We run visitor halls and want a life-size female android service robot that greets guests, talks to them and shows the way.
Our own show workshop will build it. It cuts no steel moulds, and two fitters assemble each robot.

1. We need 20 a year.
2. It has the proportions of an adult woman and stands relaxed, with its weight on one leg. The legs need not move. It must pass standing under a 2.1 m door head.
3. It stands unanchored on a level floor, with its base inside a 650 mm circle. Total mass is at most 60 kg.
4. Face, neck and hands look and give like skin at arm's length. The rest wears white, black and blue armour in our house style, with a lit chest, two antennae and two back fins.
5. It turns its body 25° each way, bows 12°, looks 45° to either side, nods and tilts its head. Each arm rises to 105° in front and 85° at the side, and each elbow bends to 110°. Eyes, lids, jaw and every finger move.
6. Each hand can hold 0.2 kg.
7. It gestures eight hours a day, indoors and dry, at up to 35 °C.
8. Visitors stay behind a rope, but staff work beside it. No moving gap may trap a finger, and a robot finger that is pushed must not break.
9. It runs from our floor box at 24 V and up to 480 W. The box has two cables: a 4-pole GX20 plug for drive power, and an 8-pole A-coded M12 plug for network, logic supply and stop loop.
10. When the box cuts drive power, body and arms must stay where they are.
11. The main plugs and fuses can be reached with hand tools, without damage to the covers.

**Design reasoning**

## What the gestures ask of the drives

There are 38 driven axes. Continuous torque decides their size, because the robot gestures all day. I estimate 1.7 kg for an upper arm with its drives, 0.8 kg for forearm and hand, 5 kg for the chest and 1.5 kg for the head. The worst case is a straight, level arm with 0.2 kg in the hand.

| Axis | Needs | Drive gives (rated) |
|---|---|---|
| Shoulder pitch, roll | (1.7 × 0.12 + 0.8 × 0.42 + 0.2 × 0.56) × 9.81 = 6.4 N m | 7.8 N m |
| Elbow, upper-arm twist | (0.8 × 0.17 + 0.2 × 0.315) × 9.81 = 2.0 N m | 2.4 N m |
| Waist pitch, 15° bow with both arms level | about 22 N m | 40 N m |
| Waist yaw, 1.1 kg m² (both arms out) to 60°/s in 0.3 s | 4 N m | 24 N m |
| Head nodded 20° in a 15° bow | 1.5 × 9.81 × 0.055 = 0.8 N m | 1 N m |
| Wrist, palm level | (0.35 × 0.07 + 0.2 × 0.08) × 9.81 = 0.4 N m, plus about 0.1 for the skin | 0.4 N m |

## Main choices

| Question | Taken | Alternative, and why it loses |
|---|---|---|
| Base | Steel, 640 × 12 mm, 30 kg | At 650 × 15 mm it weighs 39 kg and takes the robot to 63 kg. In aluminium it weighs 10 kg, and 55 N at the shoulder tips the robot |
| Body turn | Drive between the hips; the pelvis turns with the trunk | A drive in the belly would need a turning seam there, beside the bow joint |
| Arm joints | Hollow strain-wave modules, with brakes down to the elbow | A 4 N m bus servo holds about a fifth of its stall torque, 0.8 N m against 6.4 |
| Fingers | Linear servo on a sprung sled | A rigidly held servo takes every push on the finger |

## A stand that is also the skeleton

Two 32 × 4 mm tubes rise from ankle posts to a 10 mm hip plate. The left leg leans 15.5° and the right one 4.6°, which gives the relaxed stance. Twelve rubber pads at the rim set the tipping line as far out as the plate allows.

The yaw module stands on the hip plate. On it, one milled angle carries the pitch module, and a 6804 bearing supports the far side of that axis. Two 8 mm spine plates rise to the shoulders, where two decks hold the neck shaft, and two posts between them hold the shoulder modules.

## Arms

Milled brackets join the modules. The elbow bar is the weak section: 28 × 6 mm with a 12 mm cable hole. If the shoulder stalls at 28 N m against the fingertip, the bar sees 28 000 × 533/655 / 96 mm³ = 237 MPa. That is too near the yield of 6061-T6, 276 MPa, so this bar is 7075-T6: 503 MPa, against about 1.6 × 237 = 380 MPa at the hole's edge.

## Fingers that give way

Each digit has a 70 N servo in the palm, on a crank of 5 mm. The servo rides on a sled held both ways by one spring. The spring's rate is 80 000 × 1.2⁴ / (8 × 6³ × 17) = 5.6 N/mm, and 8.2 mm of preload gives 46 N. A push beyond that moves the sled by up to 6.4 mm, the finger's whole stroke, and the spring brings it back.

## Gaps beside moving joints

The top of the pelvis is a dome about the bow axis, and the waist plates slide over it. The open elbow is guarded by four ribs with 6 mm between them, and a comb on the forearm enters those gaps when it bends. In front, the forearm's cover ends 66 mm below the elbow's axis, which leaves about 3 mm to the upper arm's cover at 125°; at 62 mm it would be less than 1 mm. The covers clear each other, but a finger in the crook of the elbow can be caught between them as it closes.

## Materials and processes at 20 a year

| Pieces | Material | Process, and what it asks of the shape |
|---|---|---|
| Stand | Mild steel S235 | Laser and saw, then welded in a jig and painted; level mitres |
| Trunk and arm frame | 6061-T6; elbow bar 7075-T6 | Milled from plate or angle, the round pieces turned; inside corners rounded for the cutter |
| Shafts and eye pivots | Stainless 303 | Turned |
| Ribs, tray, head side plates | 5052-H32 | Laser-cut flat; holes in a jig, except in the tray |
| Finger and eye links | Phosphor bronze | Laser-cut |
| Armour | PA12 | Powder-printed and painted; 2.5 mm shells, panels mostly 1.65 mm thick |
| Finger bones, palms, head chassis | PA12 | Powder-printed; pin seats 0.03 mm small, then reamed |
| Eyeballs, irises, lids | Resin | Printed |
| Face, neck, gloves | Silicone, Shore 10 A | Pressed in simple moulds, peeled off a core |
| Finger springs | Spring steel | Coiled |

Printing needs no moulds for well over a hundred different covers. Its shrinkage varies, so a panel's two 2.4 mm pegs stand in one 2.7 mm round hole and one 2.7 × 3.7 mm slot. Two round holes would take up only ±0.3 mm between pegs, and the longest pair is 132 mm apart. The slot raises this to ±0.8 mm. The jaw runs 0.5 mm from the head chassis, as at 0.2 mm some prints would need a touch of the file.

## Cables and stopping

Drive power enters behind the right ankle on a GX20 socket, and signals behind the left on an M12, so the plugs cannot be swapped. Two 7 mm leads climb behind the tubes and pass the yaw module's 24 mm bore to a fused power board in the chest. A chain of 24 V and CAN runs down each arm, through hollow shafts or in slack bows. The ten modules of waist, shoulders, upper arms and elbows have power-off brakes. Head, forearm turn, wrists and fingers have none and rest on their gears.

## Assembly and service

1. Weld and paint the stand, and screw it to the plate.
2. Fit the waist drives, spine, decks, shoulder drives and boards.
3. Fit the armour of pelvis, legs and waist.
4. Build the head and arms aside, then hang them and plug them in.
5. Close the chest last.

Nothing is bonded across the chest's seam. A key passes through 4.5 mm holes in the trim to the breastplate's four screws. An arm unplugs at its shoulder roll module, and the head at one plug under the neck skin.

## Check against the brief

The model does not yet have the stronger wrist servo named below: it still has the one rated at 0.4 N m.

| Need | Verdict |
|---|---|
| 20 a year | Not shown: it needs no steel moulds, but one robot every 52 / 20 = 2.6 weeks has to be checked against the hours of printing, painting and fitting |
| Door, 2.1 m | Met: 1.84 m at the antenna tips |
| Base, 650 mm | Met: 640 mm |
| Mass, 60 kg | Met on an estimated 54 kg; to be weighed |
| Skin and armour | Armour, fins, antennae and lit lens are there; the feel of the skin is to be tested |
| Body, head and arm ranges | Body turn not shown: ±30° leaves an estimated 1 mm between pelvis and thighs at its ends, which errors of print and weld can use up; they have to be added up, and the gap checked on the first robot. The rest is met: bow 15°, neck ±50°, arms 120° and 95°, elbow 125°, within rated torque; the neck skin's pull on the head's drives is not counted and is to be tested |
| Face and fingers | To be tested: the skins load jaw and fingers |
| 0.2 kg in each hand | Missed as a steady hold with the palm level: the wrist needs 0.5 N m and is rated at 0.4. Short gestures are within its 2 N m peak. A servo holds a fifth of its stall torque, so before release the wrist must get one of at least 3 N m, which holds 3 / 5 = 0.6 N m; whether it fits the forearm has to be worked out |
| Eight hours, 35 °C | To be tested: with the neck's tilt servos stalled, one converter in the chest gives 4.6 A of its 5 A; how hot the closed chest gets with its one fan has to be worked out |
| Finger traps | Missed in the crook of the elbow: its covers close to about 3 mm at 125°, which traps a finger. Before release the crook must be closed to fingers, or keep 25 mm open at the end of the bend; which of the two fits has to be worked out. The arm also closes on the flank at the shoulder's inner stop of 12°: missed until that stop, and the left arm's rest at 14°, leave 25 mm. All other gaps are to be tested with a finger gauge |
| Pushed finger | To be tested; it yields through its whole stroke, but a straight finger pushed backward meets its stops, whose 3 mm heels take about 83 / 7 = 12 times a push at the tip; their strength must be calculated first |
| 24 V, 480 W | To be tested: waist and arms alone could draw 26.8 A together, so the controller holds the sum under 20 A; that sum must take in the logic's 0.09 + 15 / 24 = 0.7 A, which leaves 19 A for the drives |
| Holds on a stop | Not shown for the brakes from waist to elbows: their holding torque has to be confirmed against the needs in the first table; to be tested for the forearm turn and wrists, which have none and must get them if they sag |
| Main plugs and fuses | To be tested: the box's plugs unscrew behind the ankles, and the fused power board is reached with the breastplate off, by four screws; its supply plug lies about 60 mm below the edge of the waist cover, which is bonded and stays on; if tools do not reach the plug there, it must move up the board |

Weak spots:

- **Tipping.** The plate's centre lies 88 mm ahead of the ankles, which favours the bow and the reaching arms. A push from the front then has a short lever: 54 × 9.81 × 0.258 / 1.38 = 99 N at the shoulder starts to tip the robot. On a plate of 560 × 15 mm, 53 × 9.81 × 0.218 / 1.38 = 82 N would do it. The rope is therefore a condition of use, and nobody may lean on the figure. Before release, a push test from every side must show that staff who bump into it cannot tip it. If they can, it needs ballast out of the 6 kg left, or the buyer must be asked for a wider base.
- **Elbow comb.** Its 3 mm teeth stand in the middle of the 6 mm gaps, so each flank has (6 − 3) / 2 = 1.5 mm of room; 4 mm teeth would leave only 1 mm. Teeth that still rub need relieving at fitting.

design.py (build123d, millimetres) builds the pieces and their assembly, and ends with product, the parts list, where each made piece names the folder of its shop programs. Its other words: bodies: what moves as one, the first standing still; joins: how the copies of a body hold; joints: a tree, each at 0 in the pose drawn; stops: copies that meet at the end of a range; loops: pins that close a linkage; springs: their two ends; cables: drawn only; order: each copy with the way it comes from, and how far; show: about six seconds of the product at work; bends: pressed aside as the other moves; carries: the load of its use; yearly: how many are made in a year; spec: the ratings, loads, sizes and flows of such a product; drives: what moves each axis; tools: tool points with their payload; tolerances: datums, sizes and fits that matter, by piece. Part 1 of 6:

FILE: design.py
import math
from collections import namedtuple
from contextlib import contextmanager
from functools import cache

from build123d import *


def both(half):
    """A symmetric outline from its half on the +x side."""
    return (*half, *((-x, z) for x, z in reversed(half) if x))


# The robot faces -y and its left is +x; a side is +1 for left and -1 for right.
# A form is a smooth body through rows (z, half width, front y, back y, fullness, centre x, y of the widest line).
Form = namedtuple("Form", "rows levels points relief crowd", defaults=(20, 28, None, 0))
UP, DOWN, LEFT, RIGHT, FRONT, BACK = (0, 0, 1), (0, 0, -1), (1, 0, 0), (-1, 0, 0), (0, -1, 0), (0, 1, 0)
WALL = 2.5  # armour shells
PANEL = 1.8  # panels bonded on the shells
BOND = 0.15  # glue line
TRIM_PEG_D, TRIM_PEG_L = 2.4, (2.2, 1.3)  # a panel's pegs reach so far into a shell, and into another panel
PEG_SLOT_L = 3.7  # a panel's first peg stands in a round hole, its second in a slot that points at the first
LINE_W, LINE_DEPTH, DIMPLE_D = 1, 0.7, 2.6  # seams and rivet dimples that are sunk in the armour
LINK_PIN, PIVOT_PIN, HINGE_PIN = 1.5, 2, 3  # of the finger links, of knuckles and eyes, of wrists and jaw
PIN_PILOT = 0.03  # a knurled pin's seat is printed so much under size, and reamed to size
PIVOT_PILOT, PIVOT_BORE = 2.12, 2.15  # a pivot's bore as printed, and as reamed
SIDE_PLAY = 0.3  # between printed pieces that turn in each other
SEAT_FIT, BEARING_FLOAT = 0.02, 0.5  # a fixed bearing's seat is so much under size; a floating one's is H7, and so much too deep
DOWEL_D, DOWEL_L, DOWEL_IN = 2.5, 10, 6  # ISO 2338, pressed so far into its seat
GRIP = 0.02  # a silicone skin is so much smaller, a side, than what it is pulled over
SEAM = 0.6  # between two half shells
FAR = 400  # beyond any piece
CLEARANCE = {2: 2.4, 2.2: 2.5, 2.5: 2.9, 2.9: 3.2, 3: 3.4, 4: 4.5, 5: 5.5, 8: 9}  # holes for screws
PILOT = {2.2: 1.8, 2.9: 2.4}  # for thread-forming screws in nylon
LEAD_IN = 0.5
BOSS_FLOOR = 4  # under a shell screw's head

# Ranges in degrees from the rest pose (upright, arms hanging, palms forward)
WAIST_YAW_RANGE, WAIST_PITCH_RANGE = (-30, 30), (-5, 15)
NECK_YAW_RANGE, NECK_PITCH_RANGE, NECK_ROLL_RANGE = (-50, 50), (-20, 20), (-15, 15)
SHOULDER_PITCH_RANGE, SHOULDER_ROLL_RANGE, TWIST_RANGE = (-20, 120), (12, 95), (-60, 60)  # the hanging arm lies on the flank at a roll of 12
ELBOW_RANGE, FOREARM_RANGE, WRIST_RANGE, FINGER_RANGE = (0, 125), (-180, 0), (-35, 35), (0, 80)
EYE_YAW_RANGE, EYE_PITCH_RANGE, LID_RANGE, JAW_RANGE, EXPRESSION_RANGE = (-30, 30), (-20, 20), (0, 45), (0, 15), (-12, 12)
# What the drives give at their joints, in N m and degrees a second
WAIST_YAW_DRIVE = dict(rated=24, peak=54, speed=60, brake=True)  # strain-wave gear of size 17
WAIST_PITCH_DRIVE = dict(rated=40, peak=80, speed=45, brake=True)  # size 20
SHOULDER_DRIVE = dict(rated=7.8, peak=28, speed=120, brake=True)  # size 14
ARM_DRIVE = dict(rated=2.4, peak=4.8, speed=150, brake=True)  # size 8
FOREARM_DRIVE = dict(rated=0.6, peak=1.4, speed=200)  # size 5
WRIST_DRIVE = dict(rated=0.4, peak=2, speed=120)  # a servo holds a fifth of its stall torque
JAW_DRIVE = dict(rated=0.4, peak=2, speed=240)
NECK_YAW_DRIVE = dict(rated=0.8, peak=4, speed=180)
NECK_TILT_DRIVE = dict(rated=1, peak=5, speed=180)  # two servos share each tilt
FINGER_DRIVE = dict(rated=0.18, peak=0.27, speed=160)
FACE_DRIVE = dict(rated=0.04, peak=0.2, speed=500)
PAYLOAD = 0.2  # kg in each hand

# A joint module holds a frameless motor, a 100:1 hollow strain-wave gear, a crossed-roller output bearing,
# two magnetic encoders, its CAN driver and a lip seal; all but the forearm's also a power-off brake.
# A dowel stands on the bolt circle of each end, toward +x: it ties the encoder's zero to the link, and takes the torque of a stall.
# Sizes of the bought drives
Module = namedtuple("Module", "d length rear_pcd out_d out_pcd screw count bore pilot dowel rear_more", defaults=(0,))
YAW_MODULE = Module(80, 66, 66, 60, 46, 5, 6, 24, 30, 6)
PITCH_MODULE = Module(80, 92, 66, 60, 46, 5, 6, 18, 24, 6)
SHOULDER_MODULE = Module(60, 50, 40, 38, 28, 3, 6, 12, 16, 4)
ARM_MODULE = Module(44, 46, 34, 30, 22, 3, 6, 8, 12, 2.5)
FOREARM_MODULE = Module(30, 42, 22, 22, 16, 2.5, 4, 6, 10, 2, 3)  # its rear pilot and dowel pass the barrel's floor into the link
MODULE_LIP, SPIGOT, DOWEL_OUT = 2, 2.5, 3.5  # output above the case; height of the pilots, and of the dowels
# Bus servos with metal gears and a magnetic encoder: the case lies toward -x of the output, the horn's face is z = 0.
Servo = namedtuple("Servo", "length width height nose horn_d horn_t horn_pcd screw side_holes")
NECK_SERVO = Servo(46.5, 28.5, 34, 11.25, 20.5, 2, 16, 2.5, ((-4, -13), (-4, -25), (-28, -13), (-28, -25)))
SMALL_SERVO = Servo(34, 20, 23, 9.5, 16, 3, 12, 2, ((-19, -8), (-19, -21)))
NECK_SERVO_FACE = [(x, y) for x in (8, -32) for y in (-11, 11)]  # M2.5 round the horn
HORN_SCREW, HORN_PILOT = 2, (8, 1.5)  # the neck servo's horn has a pilot
# Sub-micro servo: the ears' top is z = 0, the case lies toward +x, the arm points to +x.
MICRO_CASE, MICRO_W, MICRO_UP, MICRO_DOWN, MICRO_EARS = (-5.5, 17.5), 8, 4.5, 12.5, (-8, 20)
MICRO_ARM, MICRO_ARM_SHORT, MICRO_ARM_Z, MICRO_EAR_T = 11, 8, (5.5, 7.3), 3  # the arm has two holes
# Linear finger servo, in the finger's frame
FINGER_DRIVE_W, FINGER_DRIVE_Y, FINGER_DRIVE_Z, FINGER_SCREW_Y, FINGER_LEAD_Y = 10, 4.4, (13, 46), 2.8, 7.4  # an M2 hole and the lead in its rear face
BALL_D, BALL_W, PUSH_ROD_L = 7, 8, 84  # neck push rods
UJOINT_D, UJOINT_HALF, UJOINT_BORE, UJOINT_SET = 18, 23, 8, 17
SET_SCREW_L, SET_SEAT_D, SET_SEAT_R = 6, 3.2, 2.2  # an M3 set screw bottoms in a seat that is drilled to so far from the shaft's axis
DRILL_POINT = 0.6  # height of a drill's cone, to its radius
SET_SCREW_R = SET_SEAT_R - DRILL_POINT * (SET_SEAT_D / 2 - 1.15) + SET_SCREW_L
BEARINGS = {"6801": (12, 21, 5, 14.8), "6804": (20, 32, 7, 23.8), "6805": (25, 37, 7, 28.8), "683": (3, 7, 3, 4.3)}  # bore, outside, width, inner ring
HEADS = {2: 3.8, 2.5: 4.5, 3: 5.5, 4: 7, 5: 8.5}  # ISO 4762
LOW_SCREW = (2.5, 16, 4.5, 1.3)  # thread, length, and the head's diameter and height
FAN_S, FAN_T, FAN_PITCH = 40, 10, 32
SPEAKER_D, SPEAKER_H = 40, 5.5
CONTROLLER, CONTROLLER_HOLES, CONTROLLER_SHIFT = (85, 56), (58, 49), 10  # single-board computer: M2.5 holes, off centre away from its ports
SOCKET_D, SOCKET_THREAD, SOCKET_NUT_T = 20, 13, 2.5  # GX20, M20 x 1
SIGNAL_D, SIGNAL_THREAD, SIGNAL_NUT_T, SIGNAL_PLUG = 16, 10, 3, (12, 8.5, 55)  # M12 A-coded: M16 x 1.5 in the panel; the plug's thread, and its length
TAB_HOLES = {1: SIGNAL_D + 0.2, -1: SOCKET_D + 0.3}
# Where the leads enter, in each drive's own coordinates; a module may be turned by one screw to face its harness.
SOCKET_UP, SOCKET_TURN, SOCKET_Y, SOCKET_SIZE = 6.5, 60, 3.25, (5, 5.5, 4)  # two sockets side by side, in and out
ANGLE_PLUG, LEAD_D, WAIST_LEAD_D, HAND_LEAD_D = (-3.5, 6, 6, 5.2), 4, 5, 3  # an angle plug's hood: from, to, wide, high
SOCKETS = {**{f"{name} module": (m.d / 2 - 1, 0, SOCKET_UP - m.length) for name, m in (("Waist yaw", YAW_MODULE), ("Waist pitch", PITCH_MODULE), ("Shoulder", SHOULDER_MODULE), ("Arm", ARM_MODULE), ("Forearm", FOREARM_MODULE))},
           **{f"{name} servo": (s.nose - s.length + 1, 0, -s.height / 2 - 2.5) for name, s in (("Neck", NECK_SERVO), ("Small", SMALL_SERVO), ("Wrist", SMALL_SERVO))},
           "Micro servo": (MICRO_CASE[1], 0, 3 - MICRO_DOWN), "Finger servo": (0, FINGER_LEAD_Y, FINGER_DRIVE_Z[1])}
# Plugs on the boards; a lead leaves its mated plug so high above the board
PLUG_H, XT30_H, XT60_H, SERVO_PITCH = 8, 20, 28, 3.6
POWER_PLUGS = {"supply": (-6, -53), "waist": (-25, -21), "right arm": (-3, -21), "left arm": (19, -21), "signals": (-9, 18), "network": (-9, 26), "fan": (-28, 20), "lamp": (41, 20),
               "head": (-31, 42), "neck tilt": (-17, 54), "jaw": (0, 55), "neck yaw": (14, 55), "controller": (23, 55)}
HEAD_PLUGS = {"supply": (-6, -23.5), **{f"servo {k}": (SERVO_PITCH * (4.5 - k), 17) for k in range(10)}}
HAND_PLUGS = {"supply": (-3, 19.5), "wrist": (-9.5, -20.5), **{name: (x, -6.5 - 6.6 * row) for name, x, row in (("index", -6.5, 0), ("middle", 6.5, 0), ("ring", -6.5, 1), ("little", 6.5, 1), ("thumb", 6.5, 2))}}
LAMP_PLUGS = {"supply": (0, -10.6)}

# Floor plate and welded stand
PLATE_D, PLATE_T, PLATE_EDGE, PAD_H = 640, 12, 1, 3
PLATE_AT = (55, -88)
DECK = PAD_H + PLATE_T  # top of the plate
PAD_D, PAD_PCD, PAD_COUNT = 30, 608, 12  # at the rim, which is then the line that it would tip about
ANKLE_X, ANKLE_Z = {-1: -137, 1: 270}, 138
HIP_X, HIP_Z = {-1: -78, 1: 68}, 865  # where the tubes meet the hip plate
TUBE_D, TUBE_WALL = 32, 4
POST_D, POST_WALL = 38, 5
FOOT_T, FOOT_W, FOOT_FRONT, FOOT_BACK = 10, 44, -82, 22
FOOT_SCREWS, FOOT_SCREW_L = [(x, y) for x in (-11, 11) for y in (-36, -64)], 20
HIP_T, HIP_W, HIP_DISC = 10, 48, 88
SPLAY = {s: math.degrees(math.atan2(HIP_X[s] - ANKLE_X[s], HIP_Z - ANKLE_Z)) for s in (-1, 1)}
FOOT = {s: Pos(ANKLE_X[s], 0, 0) for s in (-1, 1)}
LEG = {s: Pos(ANKLE_X[s], 0, ANKLE_Z) * Rot(0, SPLAY[s], 0) for s in (-1, 1)}  # z runs up the tube
SLEEVE_D, FLOOR_CABLE_D, FLOOR_CABLE_Y = 10, 7, 22.5  # a floor cable plugs in behind each ankle, and a lead climbs behind the tube
TIES_Z, TIE_W, TIE_T, TIED_Y = (112, 150, 600), 4.8, 1.2, (TUBE_D + FLOOR_CABLE_D) / 2 + 0.3  # three ties hold the lead
TAB_Z, TAB_TILT, TAB_T, TAB_W, TAB_ROOT, TAB_SOCKET = 24, 35, 3, 30, (11, 14), 34  # a welded tab carries the socket; half width and radius of its root
TAB = Pos(0, TUBE_D / 2, TAB_Z) * Rot(TAB_TILT, 0, 0)  # its upper face, in the leg's frame
COWL = ((18, 20), (62, 51), (58.5, 66), (30, 108), (18, 108))  # (y, z) of the fairing over the socket
COWL_ROOM = ((10, 0), (63, 36), (56, 65), (28, 106), (10, 106))

# Boots, in the foot's frame
BOOT = Form(((8, 35.5, -158, 27.5, (1.45, 2.4), 0, -75), (26, 36, -155, 27.5, (1.45, 2.4), 0, -75), (40, 33.5, -122, 29, (1.6, 2.4), 0, -58), (60, 30, -86, 32, (1.8, 2.3), 0, -32),
             (88, 28.5, -58, 36, (2, 2.2), 0, -8), (120, 27, -40, 34, 2.2, 0, -2), (150, 27, -33, 33, 2.2, 0, 0), (184, 27, -31, 33, 2.2, 0, 0)), 20, 36)
BOOT_TOP, BOOT_SCREW_Z = 134, 108
ARCH = ((-54, 29), (-23, 29), (-23, 58), (-29, 56))  # hollow of the high heel
TOE_SEAM_Y, SOLE_H = -102, 4
TOE_LAMP, TOE_SLOT = both(((3, -106), (5, -103), (5, -96), (3.5, -94))), both(((1, -103), (1, -97)))  # (x, y)
ANKLE_BAND_Z, TONGUE, TONGUE_T = (123, 149), both(((6, 82), (15, 87), (20, 100), (20, 148), (12, 157), (11, 178))), 5
ANKLE_CHANNEL = both(((4, 87), (5, 100), (11, 144), (4.5, 158), (4.5, 180)))
ANKLE_KNOB_D, ANKLE_KNOB_X, ANKLE_T, SHIN_ROOM = 38, 43, 2.5, 31
STRUT_ENDS, STRUT_ROD_D, STRUT_D, STRUT_BODY, STRUT_EYE_D = ((0, -62, 93), (0, -37, 172)), 3.5, 8, (14, 44), 6.5  # a damper in the tongue's channel; trim, as the ankle is welded

# Shins and thighs, in the leg's frame, +x outward
SHIN = Form(((0, 24, -27, 32, 2.2, 0, 0), (50, 26, -28, 33, 2.2, 0, 0), (110, 30, -30, 38, 2.2, 0, 2), (180, 37, -35, 50, 2.2, 0, 6), (250, 44, -41, 61, 2.2, 0, 9),
             (300, 45, -44, 62, 2.2, 0, 8), (350, 44, -47, 53, 2.2, 0, 3), (395, 46, -51, 48, 2.2, 0, 0), (450, 53, -59, 53, 2.2, 0, 0)))
THIGH = Form(((385, 44, -49, 46, 2.2, 0, 0), (420, 48, -53, 49, 2.2, 0, 0), (470, 55, -61, 54, 2.2, 3, 0), (530, 62, -69, 62, 2.2, 10, 0), (590, 68, -75, 70, 2.2, 18, 0),
              (650, 74, -80, 78, 2.2, 26, 0), (700, 76, -83, 84, 2.3, 32, 0), (760, 75, -84, 88, 2.5, 38, 0), (810, 71, -81, 88, 2.7, 40, 0), (860, 63, -70, 78, 2.7, 37, 0), (905, 49, -52, 58, 2.5, 31, 0)), 22, 32)
HIP_ROWS = {1: THIGH.rows[7:], -1: ((760, 73, -82, 88, 2.3, 39, 0), (800, 70, -78, 87, 2.3, 38, 0), (840, 65, -69, 82, 2.3, 28, 0), (875, 55, -55, 68, 2.3, 10, 0), (900, 40, -40, 50, 2.3, 0, 0))}
HIP = {s: Form((*THIGH.rows[3:7], *rows), 18, 32) for s, rows in HIP_ROWS.items()}  # the upright leg's top leans in, so that both close against the pelvis
SHIN_FROM, KNEE_Z = 20, 398
SHIN_CLAMPS, LOWER_CLAMPS, UPPER_CLAMPS, CLAMP_X, CLAMP_T = (185, 345), (450, 580), (668, 706), 22, 9  # ribs that grip the tube
CALF = ((-80, 235), (-22, 175), (0, 160), (30, 175), (90, 215), (90, KNEE_Z - 1), (-80, KNEE_Z - 1))
CALF_FRONT = both(((31, 150), (29, 208), (13, 208), (13, 222), (29, 236), (31, 264), (13, 270), (13, 291), (33, 316), (37, 350), (37, 420)))
CREST = both(((8, 246), (12, 292), (32, 317), (36, 350), (36, 385)))
KNEE_GUARD = both(((11, 322), (25, 352), (39, 378), (41, 412), (27, 437)))
KNEE_KNOB_D, KNEE_KNOB_X, KNEE_FLARE = 30, 53, ((330, 5), (400, 10))
KNEE_CREASES = (((-30, 412), (-20, 392), (20, 392), (30, 412)), ((-9, 340), (9, 340)))
SHIN_SEAMS_Z, THIGH_CREASE = (75, 192), ((11, 613), (-22, 596))
SHIN_DIMPLES, KNEE_DIMPLES, THIGH_DIMPLE = ((-22, 184), (22, 184)), ((-26, 448), (22, 448)), (1, 658)
THIGH_SEAM = ((-90, 652), (-7, 652), (10, 612), (60, 612), (84, 646), (150, 646))
LOWER_THIGH = ((150, KNEE_Z + 1), (-90, KNEE_Z + 1), *THIGH_SEAM)
UPPER_THIGH = (*((x, z + 1.2) for x, z in THIGH_SEAM), (150, 920), (-90, 920))
HIP_APEX = {1: (41, 850), -1: (29, 838)}  # where the thigh's front runs out under the hip clip, between its two panels
HIP_PANEL = ((90, 772), (88, 690), (80, 612), (150, 612), (150, 920))  # on from the apex
INNER_PANEL = ((2, 768), (-3, 690), (-6, 640), (-24, 592), (-90, 592), (-90, 920))
INNER_PANELS = {-1: "inner thigh panel", 1: "rear inner thigh panel"}  # parted on the seam of the shells
INNER_VENTS = [(y, z) for y in (-48, -34) for z in range(640, 700, 14)]
OUTER_PANEL = ((79, 611), (56, 520), (32, 440), (43, 414), (43, KNEE_Z + 2), (150, KNEE_Z + 2), (150, 611))
THIGH_LAMP = ((-24, 596), (-12, 596), (-4, 448), (-14, 448))
KNEE_LAMP = ((-13, 439), (7, 439), (1, 490), (-8, 490))
THIGH_CLIP = ((80, 700), (94, 700), (94, 728), (82, 728))
HIP_DISC_Y, HIP_DISC_Z, HIP_DISC_D, HIP_DISC_PCD, HIP_DISC_NOTCH = 2, 802, 100, 89, 3
HIP_DIMPLES, HIP_SEAM, THIGH_LAMP_GAP = ((-55, 802), (-52, 768)), ((-44, 792), (-90, 787)), (519, 525)
CROTCH = Form(((837, 10, -13, 15, 2, 0, 0), (842, 23, -28, 31, 2, 0, 0), (854, 40, -44, 49, 2, 0, 0), (865, 48.5, -52, 58, 2, 0, 0), (882, 49, -55, 62, 2, 0, 0)), 12, 24)
CROTCH_TOP = 877  # the cover wraps the hip plate up to the pelvis
CABLE_GAP = 14  # where a floor cable crosses from its thigh to the yaw module's bore
HIP_SOCKET = Form(((CROTCH_TOP, 63, -62, 69, (2, 2.2), 0, 0), (900, 81, -77, 92, (2, 2.6), 0, 0), (930, 97, -92, 107, (2, 2.6), 0, 0), (960, 113, -109, 113, (2, 2.4), 0, 0),
                   (990, 131, -129, 131, 2, 0, 0), (1010, 139, -139, 139, 2, 0, 0), (1070, 142, -142, 142, 2, 0, 0)), 14, 24)

# Waist and chest frame, in the trunk's frame (heights from the floor)
WAIST_YAW = -25
TRUNK = Rot(0, 0, WAIST_YAW)
YAW_Z = HIP_Z + HIP_T + YAW_MODULE.length  # output face
PITCH_Z = 1030
BASE_T, BASE_Y, CHEEK_SINK = 10, 40, 10  # one angle is both the base and the cheek of the waist
SPINE_X, SPINE_T, SPINE_FRONT, SPINE_BACK, SPINE_TOP = 52, 8, -30, 40, 1335
SPINE_MID = SPINE_X + SPINE_T / 2
CHEEK_X = SPINE_X - PITCH_MODULE.length  # face that carries the pitch module
SEAT_LEDGE = 1.5  # behind a bearing's outer ring
NECK_SEAT = BEARINGS["6801"][1] - SEAT_FIT  # N7
IDLER_SEAT, UPPER_NECK_SEAT = (BEARINGS[size][1] for size in ("6804", "6801"))  # H7
IDLER_BORE, IDLER_IN, IDLER_FLANGE_D, IDLER_SHOULDER = 14, 7, 28, (23.5, 0.6)  # the stub goes so far into the cheek; its shoulder touches the inner ring only
SPINE_WINDOWS, SPINE_WINDOW = (1135, 1255), (28, 90)
SHOULDER_X, SHOULDER_Y, SHOULDER_Z = 138, 8, 1380
YOKE_X, LEG_T = 50, 6  # shoulder centre to the yoke; thickness of the arms' brackets
POST_X = SHOULDER_X - YOKE_X - LEG_T - SHOULDER_MODULE.length  # face that carries a shoulder pitch module
DECK_T, POST_T, POST_W, POST_TOP = 8, 6, 64, 1412
DECK_SCREWS_Y, POST_SCREWS_Y = (-8, 28), (-14, 30)
TRAY_T, TRAY_Z, TRAY_SCREWS_Z = 2, (1120, 1312), (1140, 1270)
TRAY_HALF = SPINE_X + SPINE_T + 3
GROMMET_D, GROMMET_Z = 20, 1288
RAIL_W = (SPINE_BACK - SPINE_FRONT - SPINE_WINDOW[0]) / 2  # of a spine plate, beside its windows
SPINE_TIE_Z, MODULE_TIE_UP = 1112, 21  # leads that cross a joint are tied to those rails, and round a module so far from its rear face
BOARD_T, SPACER_L = 1.6, {3: 12, 2.5: 10}
POWER_BOARD, POWER_HOLES, POWER_Z = (96, 124), (86, 114), 1190  # it faces forward, where its upright plugs have 80 mm
CONTROLLER_Z = 1222  # it stands behind the tray with its ports downward
PELVIS_SCREWS = [(x, YAW_Z + BASE_T / 2) for x in (-20, 20)]
WAIST_SCREW_Z, CHEST_SCREWS_Z = 1098, {-1: (1229, 1326), 1: (1226, 1300)}  # in front and behind

# Pelvis
# Its top is a dome about the waist's pitch axis, so that the plates above slide over it at a gap too narrow for a finger.
PELVIS = Form(((874, 54, -54, 58, 2, 0, 0), (900, 71, -68, 86, (2.1, 2), 0, 0), (930, 86, -77, 103, (2.3, 2), 0, 0), (960, 103, -81, 110, (2.5, 2.1), 0, 0), (990, 123, -83, 109, (2.6, 2.3), 0, 0),
               (1008, 131, -85, 104, (2.5, 2.4), 0, 0), (1028, 122, -85.5, 95, 2.4, 0, 0), (1045, 113, -84, 88, (2.6, 2.4), 0, 0), (1062, 107, -83, 81, (2.4, 2.5), 0, 0),
               (1078, 97, -73, 72, (2.4, 2.5), 0, 0), (1094, 77, -52, 61, 2.4, 0, 0)), 26, 36)
PELVIS_OUTLINE = ((-150, 880), (150, 880), (150, 1090), (78, 1090), (-25, 1066), (-150, 1066))
BRIEFS_FRONT = both(((22, 881), (42, 914), (68, 954), (96, 980), (140, 1003), (140, 1120)))
BRIEFS_BACK = both(((36, 881), (60, 914), (82, 954), (102, 980), (140, 1003), (140, 1120)))
BELLY_PANEL = both(((14, 960), (36, 967), (48, 1004), (74, 1015), (78, 1030), (62, 1046)))
BRIEFS_SEAM = ((-81, 1058), (-80, 1013), (-66, 986), (-42, 964), (-15, 955), (15, 955), (42, 964), (66, 986), (80, 1013), (81, 1058))
LOWER_BRIEFS_SEAM = ((-66, 976), (-46, 954), (-17, 943), (17, 943), (46, 954), (66, 976))
BRIEFS_DIMPLES, BELLY_DIMPLE = ((47, 959.5), (40.5, 955), (45, 948.5), (51.5, 953)), (56, 1020)
CROTCH_TAB = both(((14, 890), (11, 932)))
HIP_CLIP = ((62, 984), (68, 978), (86, 1001), (80, 1007))

# Waist
WAIST = Form(((1012, 132, -95, 112, 2.4, 0, 0), (1040, 122, -93, 98, 2.4, 0, 0), (1070, 112, -91, 85, 2.4, 0, 0), (1110, 101, -85, 75, 2.4, 0, 0), (1150, 98, -84, 74, 2.4, 0, 0), (1210, 99, -86, 76, 2.4, 0, 0)), 14, 36)
LINER = ((-120, 1046), (-84, 1046), (-60, 1068), (50, 1068), (80, 1063), (120, 1063), (120, 1200), (-120, 1200))
FLANK_EDGE = ((-120, 8), (-78, 6), (-62, 0), (-30, 9), (30, 16), (120, 20))  # lower edge of a plate above its lowest point
FLANK_Z, FLANK_TOP, FLANK_T = (1122, 1083, 1044), 1178, (1.8, 7)
FLANK_FRONT_X, FLANK_BACK_X = 55, 20
FLANK_INSERT = ((-28, 11), (30, 17.5), (50, 18.5), (48, 25), (53, 26), (52, 30), (46, 30), (44, 35), (-20, 31), (-26, 27), (-32, 26), (-33, 22), (-29, 21))  # with a tab at each end
FLANK_LINE, FLANK_DIMPLE = ((-35, 27), (-48, 32), (-57, 22), (-70, 21)), (-37, 15)
BELLY_Z = (1201, 1152, 1108, 1065, 1022)  # tops of the four segments, and the foot of the last
BELLY_HALF, BELLY_T = 54, (8, 12)
BELLY_CLIP, BELLY_CLIP_AT, ROLLER_D, ROLLER_L, ROLLER_PITCH = (5, 16, 2), (47, 21), 7, 8.5, 9.5  # a clip at each side, so far under the top; three rollers at the foot

# Chest
BUST, BUST_R, BUST_UP = (65, -66, 1260), 58, 78
CHEST_ROWS = ((1168, 104, -90, 81, 2.4, 0, 0), (1200, 106, -91, 82, 2.4, 0, 0), (1235, 109, -92, 86, 2.5, 0, 0), (1270, 112, -92, 89, 2.6, 0, 0), (1305, 112, -88, 89, 2.7, 0, 2), (1340, 110, -80, 86, 2.8, 0, 4),
              (1370, 108, -66, 79, 2.8, 0, 6), (1400, 105, -49, 70, 2.7, 0, 8), (1422, 98, -38, 62, 2.5, 0, 10), (1437, 81, -33, 57, 2.2, 0, 11), (1450, 59, -32, 53, 2.1, 0, 10))
NECK_ROWS = ((1466, 44, -32, 50, 2, 0, 9), (1485, 41, -33, 49, 2, 0, 8), (1515, 41, -33, 49, 2, 0, 8), (1540, 35, -27, 43, 2, 0, 8))
CHEST_HEM = both(((0, 1203), (44, 1203), (58, 1192), (70, 1180), (200, 1180), (200, 1440), (0, 1440)))
NECKLINE = both(((14, 1361), (38, 1367), (60, 1381), (76, 1402), (83, 1430), (83, 1600)))
NECKLINE_BACK = both(((20, 1402), (58, 1408), (76, 1418), (83, 1430), (83, 1600)))
SKIN_EDGE = both(((16, 1354), (42, 1360), (65, 1375), (82, 1399), (84, 1430), (77, 1532)))
SKIN_EDGE_BACK = both(((22, 1395), (62, 1401), (80, 1412), (84, 1430), (77, 1532)))
SKIN_T = 2.5
ARMHOLE_X, RING_D, RING_X = 85, (78, 100), 110
COLLAR = ((68, 1391), (76.3, 1402), (81, 1421), (ARMHOLE_X - 0.3, 1421), (ARMHOLE_X - 0.3, 1372), (77, 1376))
ARMPIT = ((-44, 1366), (-46, 1328), (-32, 1300), (-14, 1292), (22, 1292), (34, 1308), (34, 1366))
STERNUM = both(((20, 1226), (15, 1240), (11, 1266), (23, 1296), (42, 1306), (68, 1318), (73, 1334), (53, 1351)))
BUST_PANEL = ((12, 1267), (24, 1295), (43, 1305), (69, 1317), (82, 1327), (94, 1320), (89, 1291), (32, 1255), (29, 1238), (16, 1240))
BUST_PAD = ((30, 1232), (48, 1246), (70, 1232), (67, 1216), (50, 1215))
BUST_LAMP = ((96, 1308), (101, 1311), (112, 1294), (117, 1274), (112, 1274), (106, 1292))
COLLAR_VENTS = (((56, 1358), (63, 1372), (70, 1367), (64, 1355)), ((84, 1343), (88, 1356), (96, 1353), (93, 1340)))
RIB_SLOT = ((40, 1208), (41, 1212), (58, 1208), (57, 1204))
NECK_SLOT, FLANK_SLOT = both(((8, 1354.5), (8, 1357.5))), ((-42, 1216), (-45, 1203), (-56, 1196), (-56, 1186))
TEARDROP, TEARDROPS = both(((2.5, -5), (4.5, -1.5), (0, 7))), ((90, 1236), (108, 1246))
LENS_PAD, LENS_PAD_AT, BUST_DIMPLE, PAD_DIMPLES = ((-7, -5), (3, -7), (8, 0), (3, 7), (-7, 5)), (39, 1331), (20, 1262), ((47, 1239), (46, 1224))
STERNUM_CATCH, STERNUM_CATCH_Z, STERNUM_SLOT, STERNUM_DIMPLE = both(((6, -5), (6, 5))), 1246, ((6, 1302.5), (15, 1302.5), (15, 1306), (6, 1306)), (31, 1309)
KEY_HOLE = 4.5  # a key reaches the breastplate's screws through the trim, which keeps them captive
LENS, LENS_SIZE, LENS_T = (0, -87.5, 1330), (46, 34), 3
LENS_TILT = 14
EMBLEM = both(((8, 1266), (17, 1282), (16, 1298), (0, 1301)))
EMBLEM_HOLE = both(((5, 1273), (10, 1283), (9, 1293)))
SPEAKER_AT = (0, -82, 1281)  # behind the emblem
LAMP_BOARD, LAMP_HOLES, LAMP_DEPTH = (62, 30), 54, 16
FAN_AT = (0, 72, 1322)

# Back pack and fins
PACK = ((1128, 44, 120, 152, 14), (1170, 66, 104, 184, 22), (1228, 82, 40, 170, 22), (1290, 96, 40, 178, 26), (1350, 98, 40, 158, 24), (1388, 84, 40, 122, 16))  # z, half width, front y, back y, corner
PACK_SCREWS = [(x, z) for x in (-36, 36) for z in (1215, 1360)]
PACK_SEAT_Y = 96
PACK_PLATE = ((92, 1352), (115, 1352), (120, 1262), (140, 1262), (128, 1212), (112, 1212), (104, 1290), (92, 1296))
FIN_ROOT, FIN_OUT, FIN_BACK = (82, 116, 1372), 20, 17
FIN_L, FIN_W, FIN_D, FIN_CORNER, FIN_SOCKET = 256, 34, 54, 7, 44
FIN_PIVOT = (12, 22)  # (y, z) of the screw that holds a fin
FIN_WINDOWS, FIN_WINDOW, BEZEL_PEGS = (166, 220), (17, 50), (-15, 15)
FIN_COVER = ((-16, 40), (12, 40), (12, 98), (-1, 98))  # (y, z) of the socket's tongue
FIN_HOSE, FIN_HOSE_D = ((104, 139, 1376), (110, 146, 1344), (90, 130, 1316)), 9  # printed with the pack
PACK_KNOBS = (((36, 170, 1215), 22), ((34, 180, 1168), 14))  # centre, radius

# Neck, in the trunk's frame
NECK_Y, NECK_Z = SHOULDER_Y, 1520  # centre of the universal joint
SUPPORT_SCREWS = [(x, 0) for x in (-20, 20)]
YAW_SERVO_Z = SPINE_TOP - 14  # horn face
SHAFT_D, COUPLER_D, COUPLER_T, COUPLER_SET_Z = 15, 23, 8, 5
TURN_BLOCK_T, BLOCK_SET_Z, ROD_X, CRANK = 12, 9.2, 11, 17
FLOOR_Z, FLOOR_T = NECK_Z + UJOINT_HALF + 3, 5  # underside of the head chassis
TILT_X, TILT_Z, CRANK_T = ROD_X + BALL_W / 2 + 3, 1574, 3  # horn face and axis of the tilt servos
TILT_WALL_Y = NECK_Y + NECK_SERVO.width / 2
SHAFT_Z, BLOCK_Z = SPINE_TOP + DECK_T, NECK_Z - UJOINT_HALF - TURN_BLOCK_T
SHAFT_SEATS = (YAW_SERVO_Z + COUPLER_SET_Z, BLOCK_Z + BLOCK_SET_Z, NECK_Z - UJOINT_SET)  # for the set screws of coupler, turning block and universal joint
STUB_D, STUB_PCD, STUB_PILOT, STUB_PAD = 26, 19, 1, 0.6  # its flange is let so far into the chassis; the screws stand on a pad so high
STUB_SEAT = NECK_Z + UJOINT_SET - FLOOR_Z
NECK_SOCKET_AT, NECK_SOCKET, NECK_SOCKET_Z, NECK_SOCKET_X, NECK_FLANGE_T = (0, 41, POST_TOP + DECK_T), (20, 7.6), (-6, 8), 14, 1.5  # the head unplugs here, under the neck's skin
NECK_PLUG, NECK_PLUG_H = (17, 5, 6), 16  # its nose, and its hood

# Head
HEAD = Form(((1488, 11, -72, -50, 2, 0, -61), (1491, 22, -78, -22, 2, 0, -48), (1498, 33, -82, 12, (1.9, 2), 0, -32), (1510, 44, -83, 38, (1.9, 2.2), 0, -18), (1525, 52, -84, 55, (2, 2.3), 0, -8),
             (1545, 60, -84, 70, (2.3, 2.4), 0, -2), (1570, 65, -83, 81, (2.7, 2.4), 0, 0), (1595, 66, -82, 87, (2.9, 2.3), 0, 0), (1620, 67, -85, 89, (2.7, 2.2), 0, 0), (1645, 65, -82, 86, (2.4, 2.2), 0, 0),
             (1670, 55, -68, 74, 2.2, 0, 2), (1688, 38, -46, 54, 2, 0, 4), (1697, 18, -20, 28, 2, 0, 4)), 28, 36)
CHIN_ROW = (1488, 12, -72, -33, 2, 0, -54)  # the skin's underside runs back to the neck
EYE_X, EYE_Y, EYE_Z, EYE_R, IRIS_D = 35, -62, 1594, 14, 14.5
LID_R, SOCKET_R = (14.5, 15.5), (15.9, 17.4)  # inside and outside of the lid, and of the skin over it
EYE_OPENING = ((-14, -2.5), (-9, 3.6), (-1, 6.4), (8, 5.4), (15, 1), (9, -4.4), (0, -6.2), (-8, -5.2))
LASHES = ((-14.6, -2.8), (-10, 5.2), (-1, 8.8), (9.5, 8), (18.5, 2.8), (10.5, -5.3), (0, -7.3), (-8.3, -6.1))
LASH_HAIRS, LASH_D, HAIR_T = ((-8, 5.4), (-5.5, 6.7), (-3, 7.4), (-0.5, 7.7), (2, 7.8), (4.5, 7.6), (7, 7.1), (9.5, 6.3), (12, 5.2)), 1, 0.6  # roots (x, z) of the tufts
EYEBROW = ((15, 1613), (24, 1613.6), (34, 1615.4), (44, 1615.6), (54, 1611), (45, 1618), (34, 1619.2), (23, 1617.6))
NOSE = ((1540, 0, 12), (1548, 5, 13), (1556, 11.5, 13.5), (1564, 10.5, 13), (1574, 6.8, 12), (1586, 3, 11), (1597, 1, 11), (1608, 1.2, 13), (1622, 0, 14))  # its back: z, height, half width
NOSE_TIP, NOSE_WING, NOSTRIL = (0, 1555, 11, 10, 15.5), (10.5, 1551, 7.5, 7, 8.5), (7, 1546.5, 3.4, 2.2, 3.5)  # x, z, half width, half height, rise
# A lip is a roll across the face: x, half depth, its lower and upper edge from the mouth's line, and its middle y.
UPPER_LIP = ((0, 5.4, -0.2, 9.6, -87.6), (5.5, 5.4, 0.3, 11.4, -87), (12, 4.5, 0, 9, -84.9), (18, 3.1, -0.5, 4.8, -82.2), (22, 1, -0.2, 1.6, -79.6))
LOWER_LIP = ((0, 5, -12.6, 0, -86.2), (6, 5, -12.3, 0.2, -85.7), (12, 4.3, -10, 0.3, -83.8), (18, 2.9, -5, 0.6, -81.5), (21, 1, -1.8, 0, -79.8))
SKIN_STUDS, STUD_D = [(s * x, z) for s in (-1, 1) for x, z in ((22, 1655), (38, 1558))], 5
FORK_GAP = 2.7  # of the forks cast in the skin, for a 2 mm pin
JAW_STUDS = ((-9, 1512), (9, 1512), (0, 1502))  # cast behind the lower lip and the chin, and bonded into the jaw
MOUTH_Z, MOUTH_HALF, SHUT_OFF = 1522, 20, 4  # the edges of the openings lean by so many degrees, for the mould
FOLD_T, FOLD_X, FOLD_BACK, FOLD_Z = 1.2, MOUTH_HALF - 3, -12, (1503, 1549)  # the cheeks are thinned inside from the corners of the mouth, to stretch with the jaw
FACE_BACK_Y, SKULL_T, NECK_ROOM = 0, 2.2, 43
WIG_ROWS = ((1482, 60, -32, 62, 2.3, 0, 10), (1486, 75, -45, 78, 2.3, 0, 11), (1498, 88, -57, 93, 2.3, 0, 12), (1524, 96, -68, 103, 2.3, 0, 12), (1560, 94, -78, 105, 2.3, 0, 10),
            (1600, 86, -86, 103, 2.4, 0, 6), (1618, 82.5, -89.5, 101, 2.4, 0, 5), (1632, 79.5, -94, 99, 2.4, 0, 4), (1655, 74, -89, 94, 2.3, 0, 3), (1682, 61, -71, 80, 2.2, 0, 4),
            (1702, 41, -47, 57, 2, 0, 5), (1713, 12, -10, 22, 2, 0, 6))
WIG_ROOM = Form(((1470, 52, -70, 62, 2.2, 0, 4), (1492, 48, -80, 58, 2.2, 0, 0), (1515, 52, -86, 62, 2.3, 0, -4), (1545, 62, -87, 76, 2.5, 0, 0), (1575, 67, -87, 88, 2.8, 0, 0), (1626, 68, -86.5, 90, 2.7, 0, 0)), 12, 28)
WIG_OPENING = ((46, 1466), (42, 1488), (46, 1510), (53, 1538), (57, 1570), (57, 1598), (53, 1615), (42, 1621.5), (21, 1621), (0, 1619))  # the bob curls in to the jaw
WIG_EDGE, WIG_RAKE, WIG_LOCKS = ((-24, -3), (-52, 0), (-72, 5), (-92, 17), (-112, 34)), 0.14, 30  # y, and how much wider the opening is there: its edge is rounded
POD_AT, POD_T, POD_PEG = (79, 8, 1642), 8, 12
POD = ((-2, -42), (10, -40), (22, 4), (18, 22), (-20, 28), (-32, 6))  # (y, z) about its boss
POD_FACET, POD_FLAT = ((-27, 7), (-20.5, 19.5), (-16, 17), (-21, 6)), 4.5  # a flat so far under the peg's axis sets the antenna upright
ANTENNA_NOTCH = ((11, 150), (18, 150), (18, 175), (11, 175))
ANTENNA = ((-11, 0), (12, 0), (17, 22), (17, 168), (8, 172), (-23, 40))
ANTENNA_T, ANTENNA_W, ANTENNA_OUT, ANTENNA_Z, CLIP_Z = 8, 16, 16, 32, 13

# Eye, brow, lip and jaw mechanism (angles count from straight back, upward)
SIDE_PLATE_X, SIDE_PLATE_T, SIDE_PLATE_HOLES = 8, 2, (2.6, 2.2)
EARS_X = SIDE_PLATE_X + SIDE_PLATE_T + MICRO_EAR_T
SIDE_PLATE = ((-73, 1529), (-37, 1529), (-37, 1545), (-44, 1545), (-44, 1552), (-14, 1552), (-12, 1578), (-12, 1612), (-40, 1612), (-40, 1629), (-75, 1629), (-75, 1613), (-68, 1606), (-68, 1550), (-73, 1545))
SIDE_PLATE_SCREWS, SIDE_PLATE_DOWELS = ((-38, 1556), (-20, 1564)), ((-39, 1564), (-19, 1556))
EYE_DOWEL_L = 2 * (SIDE_PLATE_X + SIDE_PLATE_T)  # two dowels pass through the chassis, and each locates both plates
EYE_PIVOT_D, EYE_PIVOT_L, EYE_FLANGE, EYE_PIVOT_FIT = 5, 9.4, (9, 1), 0.03  # a post on the side plate carries cradle and lid
EYE_PIVOT_PILOT, LID_CHEEK, END_PLAY, WAFER_HEAD = EYE_PIVOT_D - PIN_PILOT / 2, 1.6, 0.1, (7, 1.2)
EYE_LINK, EYE_LINK_T, EYE_LINK_HOLE, EYE_WEB = 26, 1.5, 2.1, 3
EYE_HOLLOW = both(((10.6, -3.5), (10.6, 1.1), (12.6, 4.5), (20, 4.5), (20, 20)))  # (x, y); the white runs on round both sides of it, for a sideways glance
EYE_BRIDGE_Y = (11.2, 14.2)
EYE_SHELF = MICRO_ARM_Z[1] - EYE_WEB / 2  # the ears of the yaw servo, whose arm is level with the web of the eyeball
LID_DRIVE, PITCH_DRIVE = (20, 70), (-20, -80)  # way to the servo, way of the lever
BROW_SERVO, LIP_SERVO = (-64, 1621), (-61, 1537)
JAW_Y, JAW_Z, JAW_X = -17.5, FLOOR_Z + FLOOR_T + SMALL_SERVO.width / 2, 44
INSERT_D, INSERT_L = 4, 4  # M3, melted into the chassis for the jaw's pivot
JAW_SEAT = (BEARINGS["683"][1] + 0.03, BEARINGS["683"][1] + 0.06)  # as printed, and as reamed; the bearing is bonded in
JAW = ((-100, 1492), (-44, 1492), (-30, 1516), (-14, 1545), (-7, JAW_Z), (-10, JAW_Z + 9), (-26, JAW_Z + 9), (-34, 1540), (-52, 1521), (-100, 1520.5))
SKULL = ((-100, 1523.5), (-58, 1524), (-42, 1546), (-33, 1576), (-0.3, 1576), (-0.3, 1720), (-100, 1720))
SKULL_SCREWS, CAP_SCREWS = [(0, z) for z in (1550, 1558)], [(x, 1556) for x in (-30, 30)]
TEMPLE = (57, -11, 1597)  # a screw on each side sets the skull square to the eyes
CHASSIS_FRONT, CHASSIS_BACK = -43, 50
HARNESS_Y, HARNESS_D, HARNESS_NOTCH = 44, 7.4, 11
HEAD_BOARD, HEAD_BOARD_HOLES, HEAD_BOARD_Z = (52, 56), (44, 48), 1600

# Arms: each link hangs along -z from its joint, +x outward on the left arm
UPPER_ARM, FOREARM = 245, 235
POSE = {1: dict(pitch=-3, roll=14, twist=-4, elbow=6, turn=-85), -1: dict(pitch=58, roll=18, twist=17, elbow=112, turn=-168)}  # degrees from hanging, palms forward
ROLL_Y = SHOULDER_MODULE.length / 2
TWIST_TOP = -42  # rear face of the twist module
TWIST_Z = TWIST_TOP - ARM_MODULE.length
ELBOW_X = ARM_MODULE.length / 2
FLANGE_T, FLANGE_ROWS, FLANGE_SCREW_Y, BAR_W, BAR_SCREWS_Z = 18, (4.5, 13.5), 10, 28, (-110, -168)  # two M4 and a dowel in each row
FLANGE_DOWEL_ZONE = 0.01  # position of those dowels' holes, which are reamed in one set-up in the flange and in one in the bar
LINK_HALF, LINK_SCREW_X = 22, 7
BARREL_TOP, BARREL_D, BARREL_FLOOR, BARREL_END, BARREL_PORT, BARREL_PORT_Z = -33, 42, 3, -88, 14, -10.2
HUB_TOP, HUB_END = BARREL_TOP - BARREL_FLOOR - FOREARM_MODULE.length, -100
LINK_W, LINK_TIE_Z, BAR_TIE_Z, BARREL_TIE_Z, BARREL_LEAD = 30, -24, -202, -62, 50  # where the leads are tied; the last is an angle round the barrel
BAR_HOLE_D, BAR_HOLE_Z, BRACER_SCREW_X, CORD_GRIP_L = 12, -122, 8, 3
HUB_D, HUB_DOWEL = 28, (0, -10.5)  # the dowel clocks the forearm's former

DELTOID = Form(((-100, 38, -37, 37, 2.3), (-70, 39, -39, 39, 2.4), (-35, 40, -41, 41, 2.6), (15, 40, -41, 41, 2.7)), 10)
DELTOID_OUTLINE = ((-60, TWIST_Z + 0.5), (60, TWIST_Z + 0.5), (60, -4), (-25, -4), (-31, -36), (-33, -66), (-60, -68))
DELTOID_PANEL = ((-24, -5), (-11, -5), (-6, -12), (5, -16), (17, -21), (18, -56), (-4, -67), (-20, -60), (-30, -34))
# The shoulder is armoured in layers: a hood on the yoke, under it the cap that rolls with the arm, and under that the cap's skirt with its louvre.
CAP = Form(((-50, 43.5, -44, 44, 2.5), (-22, 45, -45, 45, 2.6), (0, 45.5, -45.5, 45.5, 2.6), (18, 42, -43.5, 43.5, 2.5), (32, 32.5, -37, 37, 2.4), (41, 20, -26, 26, 2.2), (45, 7, -11, 11, 2)), 18)
HOOD = Form(((-49, 17, -13, 13, 2.1), (-44, 30, -25, 25, 2.2), (-36, 40, -35.5, 35.5, 2.3), (-27, 45, -42.5, 42.5, 2.35), (-14, 49, -48.3, 48.3, 2.5), (0, 50, -50, 50, 2.6), (20, 50, -50, 50, 2.6)), 16)  # its rows run outward
HOOD_OUTLINE = ((-48, -6), (0, -6), (5, 20), (7, 33), (14, 40), (16, 60), (-48, 60))

HOOD_CREST, HOOD_SCREWS, HOOD_LUG_T = both(((12, -25), (20, -16), (17, 30))), [(-45, z) for z in (-6, 6)], 3  # (y, x) of the raised plate; the screws
PIVOT_COVER_D, PIVOT_COVER_Y, PIVOT_COVER_PEG, CAP_HUB_D = 32, 45, 6, 20
CAP_OUTLINE = ((0, -10), (6, -15), (20, -20), (27, -44), (34, -50), (60, -50), (60, 60), (24, 60), (0, 0))
CAP_SKIRT, SKIRT_T = ((18, -60), (18, -20), (28, -20), (33, -13), (60, -11), (60, -60)), 2.4
CAP_VENTS = [(angle, y + 3 * (k % 2)) for k, angle in enumerate((28, 37, 46)) for y in range(-15, 16 - 3 * (k % 2), 6)]  # degrees above level, and y
CAP_SEAM_D, CAP_NOTCH = 72, ((0, 0), (42, 50), (0, 60))  # the notch clears the yoke when the arm is level
LOUVRE, LOUVRE_SLOTS_Z, DELTOID_DIMPLES = both(((15, -47), (13, -22), (9, -17))), (-25, -31, -37, -43), ((27, -58), (27, -76))
BICEPS = Form(((-240, 36, -29, 30, 2.6), (-195, 36, -31, 32, 2.6), (-140, 37, -35, 36, 2.4), (-80, 38, -37, 37, 2.3)), 10)
BICEPS_OUTLINE = ((-60, TWIST_Z - 0.5), (60, TWIST_Z - 0.5), (60, -212), (8, -216), (-14, -212), (-31, -183), (-60, -183))  # cut away in front for the bent elbow
BICEPS_PANEL = ((-8, -136), (6, -136), (12, -176), (-12, -176))
BICEPS_DIMPLES = ((-17, -178), (17, -178))
HOSE_D, UPPER_HOSE, LOWER_HOSE = 12, (44, 11, -140), (45, 8, -48)
FERRULE_D, FERRULE_L, FERRULE_SEAT = 17, 7, (15, 3)
ELBOW_COVER_D, ELBOW_COVER_X = 46, 36
BRACER = Form(((-116, 32, -32, 32, 2), (-88, 32.5, -32.5, 32.5, 2.1), (-45, 36, -32, 35, 2.5), (-15, 36, -31, 35, 2.6), (12, 35, -28, 31, 2.6)), 12)
BRACER_OUTLINE = ((-60, -107), (60, -107), (60, 4), (26, 4), (22, -16), (8, -27), (-14, -28), (-31, -66), (-60, -66))  # cut back in front, to pass the upper arm's cover
ELBOW_GUARD = both(((10, -78), (20, -64), (31, -56), (38, -30), (38, -20), (29, -8), (27, 12), (14, 31), (3, 40)))
GUARD_FACETS = ((-80, (31, 20), (24, 28), (11, 35), (0, 36.5)), (-48, (35, 20), (27, 32), (13, 39), (0, 41)), (-14, (37, 20), (29, 33), (14, 42), (0, 45)),
                (14, (36, 20), (28, 31.5), (13, 40), (0, 43)), (42, (34, 20), (26, 29), (11, 35), (0, 37)))  # z, and the corners (x, y) from its edge to its keel
GUARD_CREASE, GUARD_PLAY = ((-30, -44), (-14, -35), (14, -35), (30, -44)), 2.5  # its point passes so far behind the upper arm
# Ribs on the upper arm and a comb on the forearm guard the open elbow: they keep fingers from its module, and mesh when it is bent.
RIB_T, RIB_PITCH, RIB_COUNT, RIB_R = 4, 10, 4, (22.2, 25.7)
RIB_SCREWS = ((-9, 50), (-9, 68))  # (y, z) from the elbow's axis
RIB_TAIL = ((-4, 23), (2, 23), (2, 41), (-3, 50), (-3, 74), (-15, 74), (-15, 61), (-19, 57), (-19, 48), (-4, 39))
RIB_END, COMB_T, COMB_W, COMB_BACK, COMB_TIP, COMB_TOOTH = -16, 2, 36, -25, -15, 3
COLLAR_Z, COLLAR_T = (-43, -37), 2  # the red collar on the forearm's barrel
CUFF_Z, CUFF_D, CUFF_BORE, CUFF_KEY = (-110, -91), 70, 59, 4
CLASP = both(((6, -24), (6, -13), (11, -9), (11, 0)))  # (x, z) from its top
CLASP_TOP, CLASP_T, CLASP_HEAD, CLASP_SLOT = CUFF_Z[0] - 1, 3, (6, 10), (2.5, -21, -15)  # thickness and length of the head; half width and ends of the slot
CLASP_SCREWS_X, CLASP_SEAT_Y, CLASP_SCREW_Z = (-6, 6), 30, CLASP_TOP - 4

FORMER_END, FORMER_BORE, WRIST_X, FORK_T = -222, 6.5, 14.5, 4
HAND_BOARD, HAND_BOARD_HOLES, HAND_BOARD_Y, HAND_BOARD_Z = (30, 62), 54, -4, -152

# Hands: the origin is the wrist, the palm faces -y and the thumb of the left hand lies to +x
GLOVE = Form(((-98, 25, -4.5, 3.5, 2.6, 5), (-95, 32, -8, 7.6, 3, 4), (-89, 37.5, -10.6, 11.4, 3.6, 1.5), (-80, 40.5, -12, 13, 3.6, 0), (-56, 39, -16, 13.5, 3.2, 0), (-32, 33.5, -21, 14, 2.8, 0),
              (-13, 27.5, -19, 16, 2.6, 0), (3, 25, -17, 17, 2.6, 0), (23, 24, -17.5, 17.5, 2.5, 0), (63, 25.5, -21.5, 21.5, 2.2, 0), (103, 28, -26, 26, 2, 0), (140, 28.5, -27.5, 27.5, 2, 0)), 40, 32)
SLEEVE = GLOVE._replace(rows=tuple((z - FOREARM, *rest) for z, *rest in GLOVE.rows))  # the same, from the elbow
GLOVE_T, GLOVE_TOP = 1.2, FOREARM + HUB_END + 0.5
KNUCKLES = {"index": (29, -1, -90, 8), "middle": (9.8, 0, -93, 2.5), "ring": (-9.8, 0, -91, -3), "little": (-29, -2, -83, -9)}  # x, y, z, fan
THUMB, THUMB_FAN, THUMB_LIFT, THUMB_ROLL = (48, -17, -68), 25, 6, 60  # it springs from the edge of the palm and bends across it, against the index finger
FINGER_ROOT = ((8, 8.8, -10, 11.2, 3), (18, 7, -8, 8, 2.6))  # last rows of a digit's form, which run into the palm
THENAR = ((-86, 18, 34, -4, 4), (-76, 15, 43, -8, 7), (-66, 12, 51, -12, 10), (-55, 8, 55.5, -13.5, 13), (-40, 2, 50.5, -12, 15), (-19, -4, 40, -9, 14.5),
          (-4, -6, 30, -5, 12), (16, -6, 20, -3, 8))  # z, inner and outer x, middle y, half depth
THENAR_HEART = (14, -5)  # from its inner edge, a point within both the palm and the ball of the thumb
THUMB_ROOT = ((8, 10.6, -12.5, 12.4, 2.6), (22, 9, -10, 10, 2.4))
PROXIMAL, DISTAL = {"long": 38, "short": 38, "thumb": 29}, {"long": 45, "short": 31, "thumb": 26}
DIGIT_TIPS = dict(index="long", middle="long", ring="long", little="short", thumb="thumb")
FINGER_ROWS = ((1, 8.4, -7.9, 7.9, 2.8), (0.5, 8.4, -8, 8, 2.8), (0.05, 8.8, -8.8, 9.4, 2.8))  # at those shares of the first bone
TIP_ROWS = ((0, 2.2, -4.6, -1.4, 2), (2, 4.8, -6.8, 1.4, 2.1), (8, 6.6, -7.4, 4, 2.2))  # z from the fingertip
TIP_CORE_D, TIP_GRIP = 6.6, 11  # the glove lies loose over both joints, and grips the bone from so far beyond the middle one
BONE_HALF, BONE_R, EAR_R, FORK_HALF, LINK_T, LINK_HOLE = 6, 5.8, 4.5, 4, 1.5, 1.6
CRANK_R, COUPLER_R, PIN_ANGLE = 5, 4, 40  # the pins start so far before square
CRANK_PIN = (CRANK_R * math.cos(math.radians(PIN_ANGLE)), CRANK_R * math.sin(math.radians(PIN_ANGLE)))
COUPLER_PIN = (COUPLER_R * math.cos(math.radians(PIN_ANGLE)), COUPLER_R * math.sin(math.radians(PIN_ANGLE)))
HEEL, SHELF_Z, BACK_STOP = (1.5, 8), 5.7, (1.5, 4.8)  # straight fingers stop on heels of that half width and length, and on shoulders between those y
# Each finger's servo rides on a sled. One preloaded spring lies in a window of the sled and one of the base, between the servo and the palm's groove,
# so that a finger that is pushed gives way through its whole range, either way, and comes back
SPRING_D, SPRING_WIRE, SPRING_COILS, SPRING_FREE, SPRING_L, SPRING_Y, SPRING_Z = 7.2, 1.2, 17, 41.2, 33, -4.3, 18
SLED_Y, SLED_Z, SLED_NECK, SLED_WING, SLED_TOP, SLED_WALL, SLED_PLAY = (-4.2, FINGER_DRIVE_Y - FINGER_DRIVE_W / 2), (15.5, 52.5), 4, -2, 6, 3, 0.2
SLED_TRAVEL = round(2 * CRANK_PIN[1], 1)
SLED_SLOT = 5  # the sled's window arches over the spring, and is so wide at the top
RAIL_X, RAIL_Y, RAIL_Z, KEEL_D = 6.6, (-5.6, 3), (SLED_Z[0] - SLED_TRAVEL, SPRING_Z + SPRING_L + 2), SPRING_D + SIDE_PLAY  # a finger's base slides into the palm on two rails and a keel
BASE_END, BASE_SCREW = 58, (0, -6.2, 54.8)  # its screw is sunk under the sled's way
BASE_PAD = (-7.2, 9.8)  # y and z to which a pad thickens the base under its knuckle, before the palm
PALM_TOP = -15  # clear of the wrist servo
THUMB_EXIT = (WRIST_X + FORK_T + 0.5, 26, -18.5, -5.5, PALM_TOP - 3, PALM_TOP + 1)  # x, y and z of the notch where the thumb's tunnel comes out
NAIL, NAIL_T = both(((2.4, 3), (4.2, 5.5), (4.2, 11), (2.4, 13))), 0.3  # (x, z) from the fingertip

# Each bonded panel stands on two pegs, which lie along the way that it comes from: (x, z) in front and behind, (y, z) at a side, (x, y) on top
TRIM_PEGS = {
    "toe lamp": (UP, (0, -104), (0, -96.5)), "ankle cover": (LEFT, (-8, 128), (14, 128)), "ankle tongue": (FRONT, (-13, 112), (13, 112)),
    "ankle strut": (FRONT, *((x, z) for x, _, z in STRUT_ENDS)), "calf panel": (LEFT, (-12, 250), (24, 310)),
    "shin crest": (FRONT, (0, 262), (0, 305)), "knee guard": (FRONT, (-14, 368), (14, 368)), "knee lamp": (FRONT, (-3, 462), (-3, 482)),
    "inner thigh panel": (FRONT, (-12, 712), (-12, 742)), "rear inner thigh panel": (BACK, (-12, 686), (-12, 734)),
    "outer thigh panel": (LEFT, (-20, 436), (24, 560)), "thigh lamp": (LEFT, (-15, 548), (-12, 496)),
    "hip panel": (LEFT, (-30, 690), (30, 690)), "hip disc": (LEFT, (-24, HIP_DISC_Z), (28, HIP_DISC_Z)), "thigh clip": (FRONT, (91, 706), (91, 722)),
    "pelvis front": (FRONT, (0, 936), (0, 1030)), "pelvis back": (BACK, (0, 925), (0, 1030)), "belly panel": (FRONT, (-24, 990), (24, 990)),
    "crotch tab": (FRONT, (0, 898), (0, 924)), "hip clip": (FRONT, (70, 986), (80, 999)),
    **{f"flank plate {k}": (LEFT, (-20, z + 38), (30, z + 44)) for k, z in enumerate(FLANK_Z)}, **{f"flank insert {k}": (LEFT, (-15, z + 22), (35, z + 26)) for k, z in enumerate(FLANK_Z)},
    **{f"belly segment {k}": (FRONT, (-36, z - 10), (36, z - 10)) for k, z in enumerate(BELLY_Z[:-1])}, **{f"belly insert {k}": (FRONT, (-18, z - 11), (18, z - 11)) for k, z in enumerate(BELLY_Z[:-1])},
    "sternum panel": (FRONT, (-31, 1345), (31, 1345)), "chest emblem": (FRONT, (-13, 1290), (13, 1290)), "bust panel": (FRONT, (34, 1280), (74, 1303)),
    "bust pad": (FRONT, (38, 1231), (63, 1220)), "bust lamp": (FRONT, (102.5, 1303), (111.5, 1284)), "collar yoke": (FRONT, (77, 1386), (80.5, 1404)),
    "armpit panel": (LEFT, (-30, 1318), (-6, 1305)), "rear armpit panel": (LEFT, (16, 1302), (26, 1316)), "pack plate": (LEFT, (104, 1335), (122, 1240)),
    "deltoid panel": (FRONT, (-10, -54), (9, -54)), "shoulder cap": (LEFT, (-20, -26), (20, -26)), "shoulder louvre": (LEFT, (0, -20.5), (0, -40)),
    "biceps panel": (FRONT, (0, -144), (0, -168)), "elbow guard": (BACK, (0, -52), (0, -10)),
    **{name: (LEFT, (y, z - 26 * way), (y + 6, z - 4 * way)) for name, (_, y, z), way in (("upper hose boss", UPPER_HOSE, -1), ("lower hose boss", LOWER_HOSE, 1))},
}
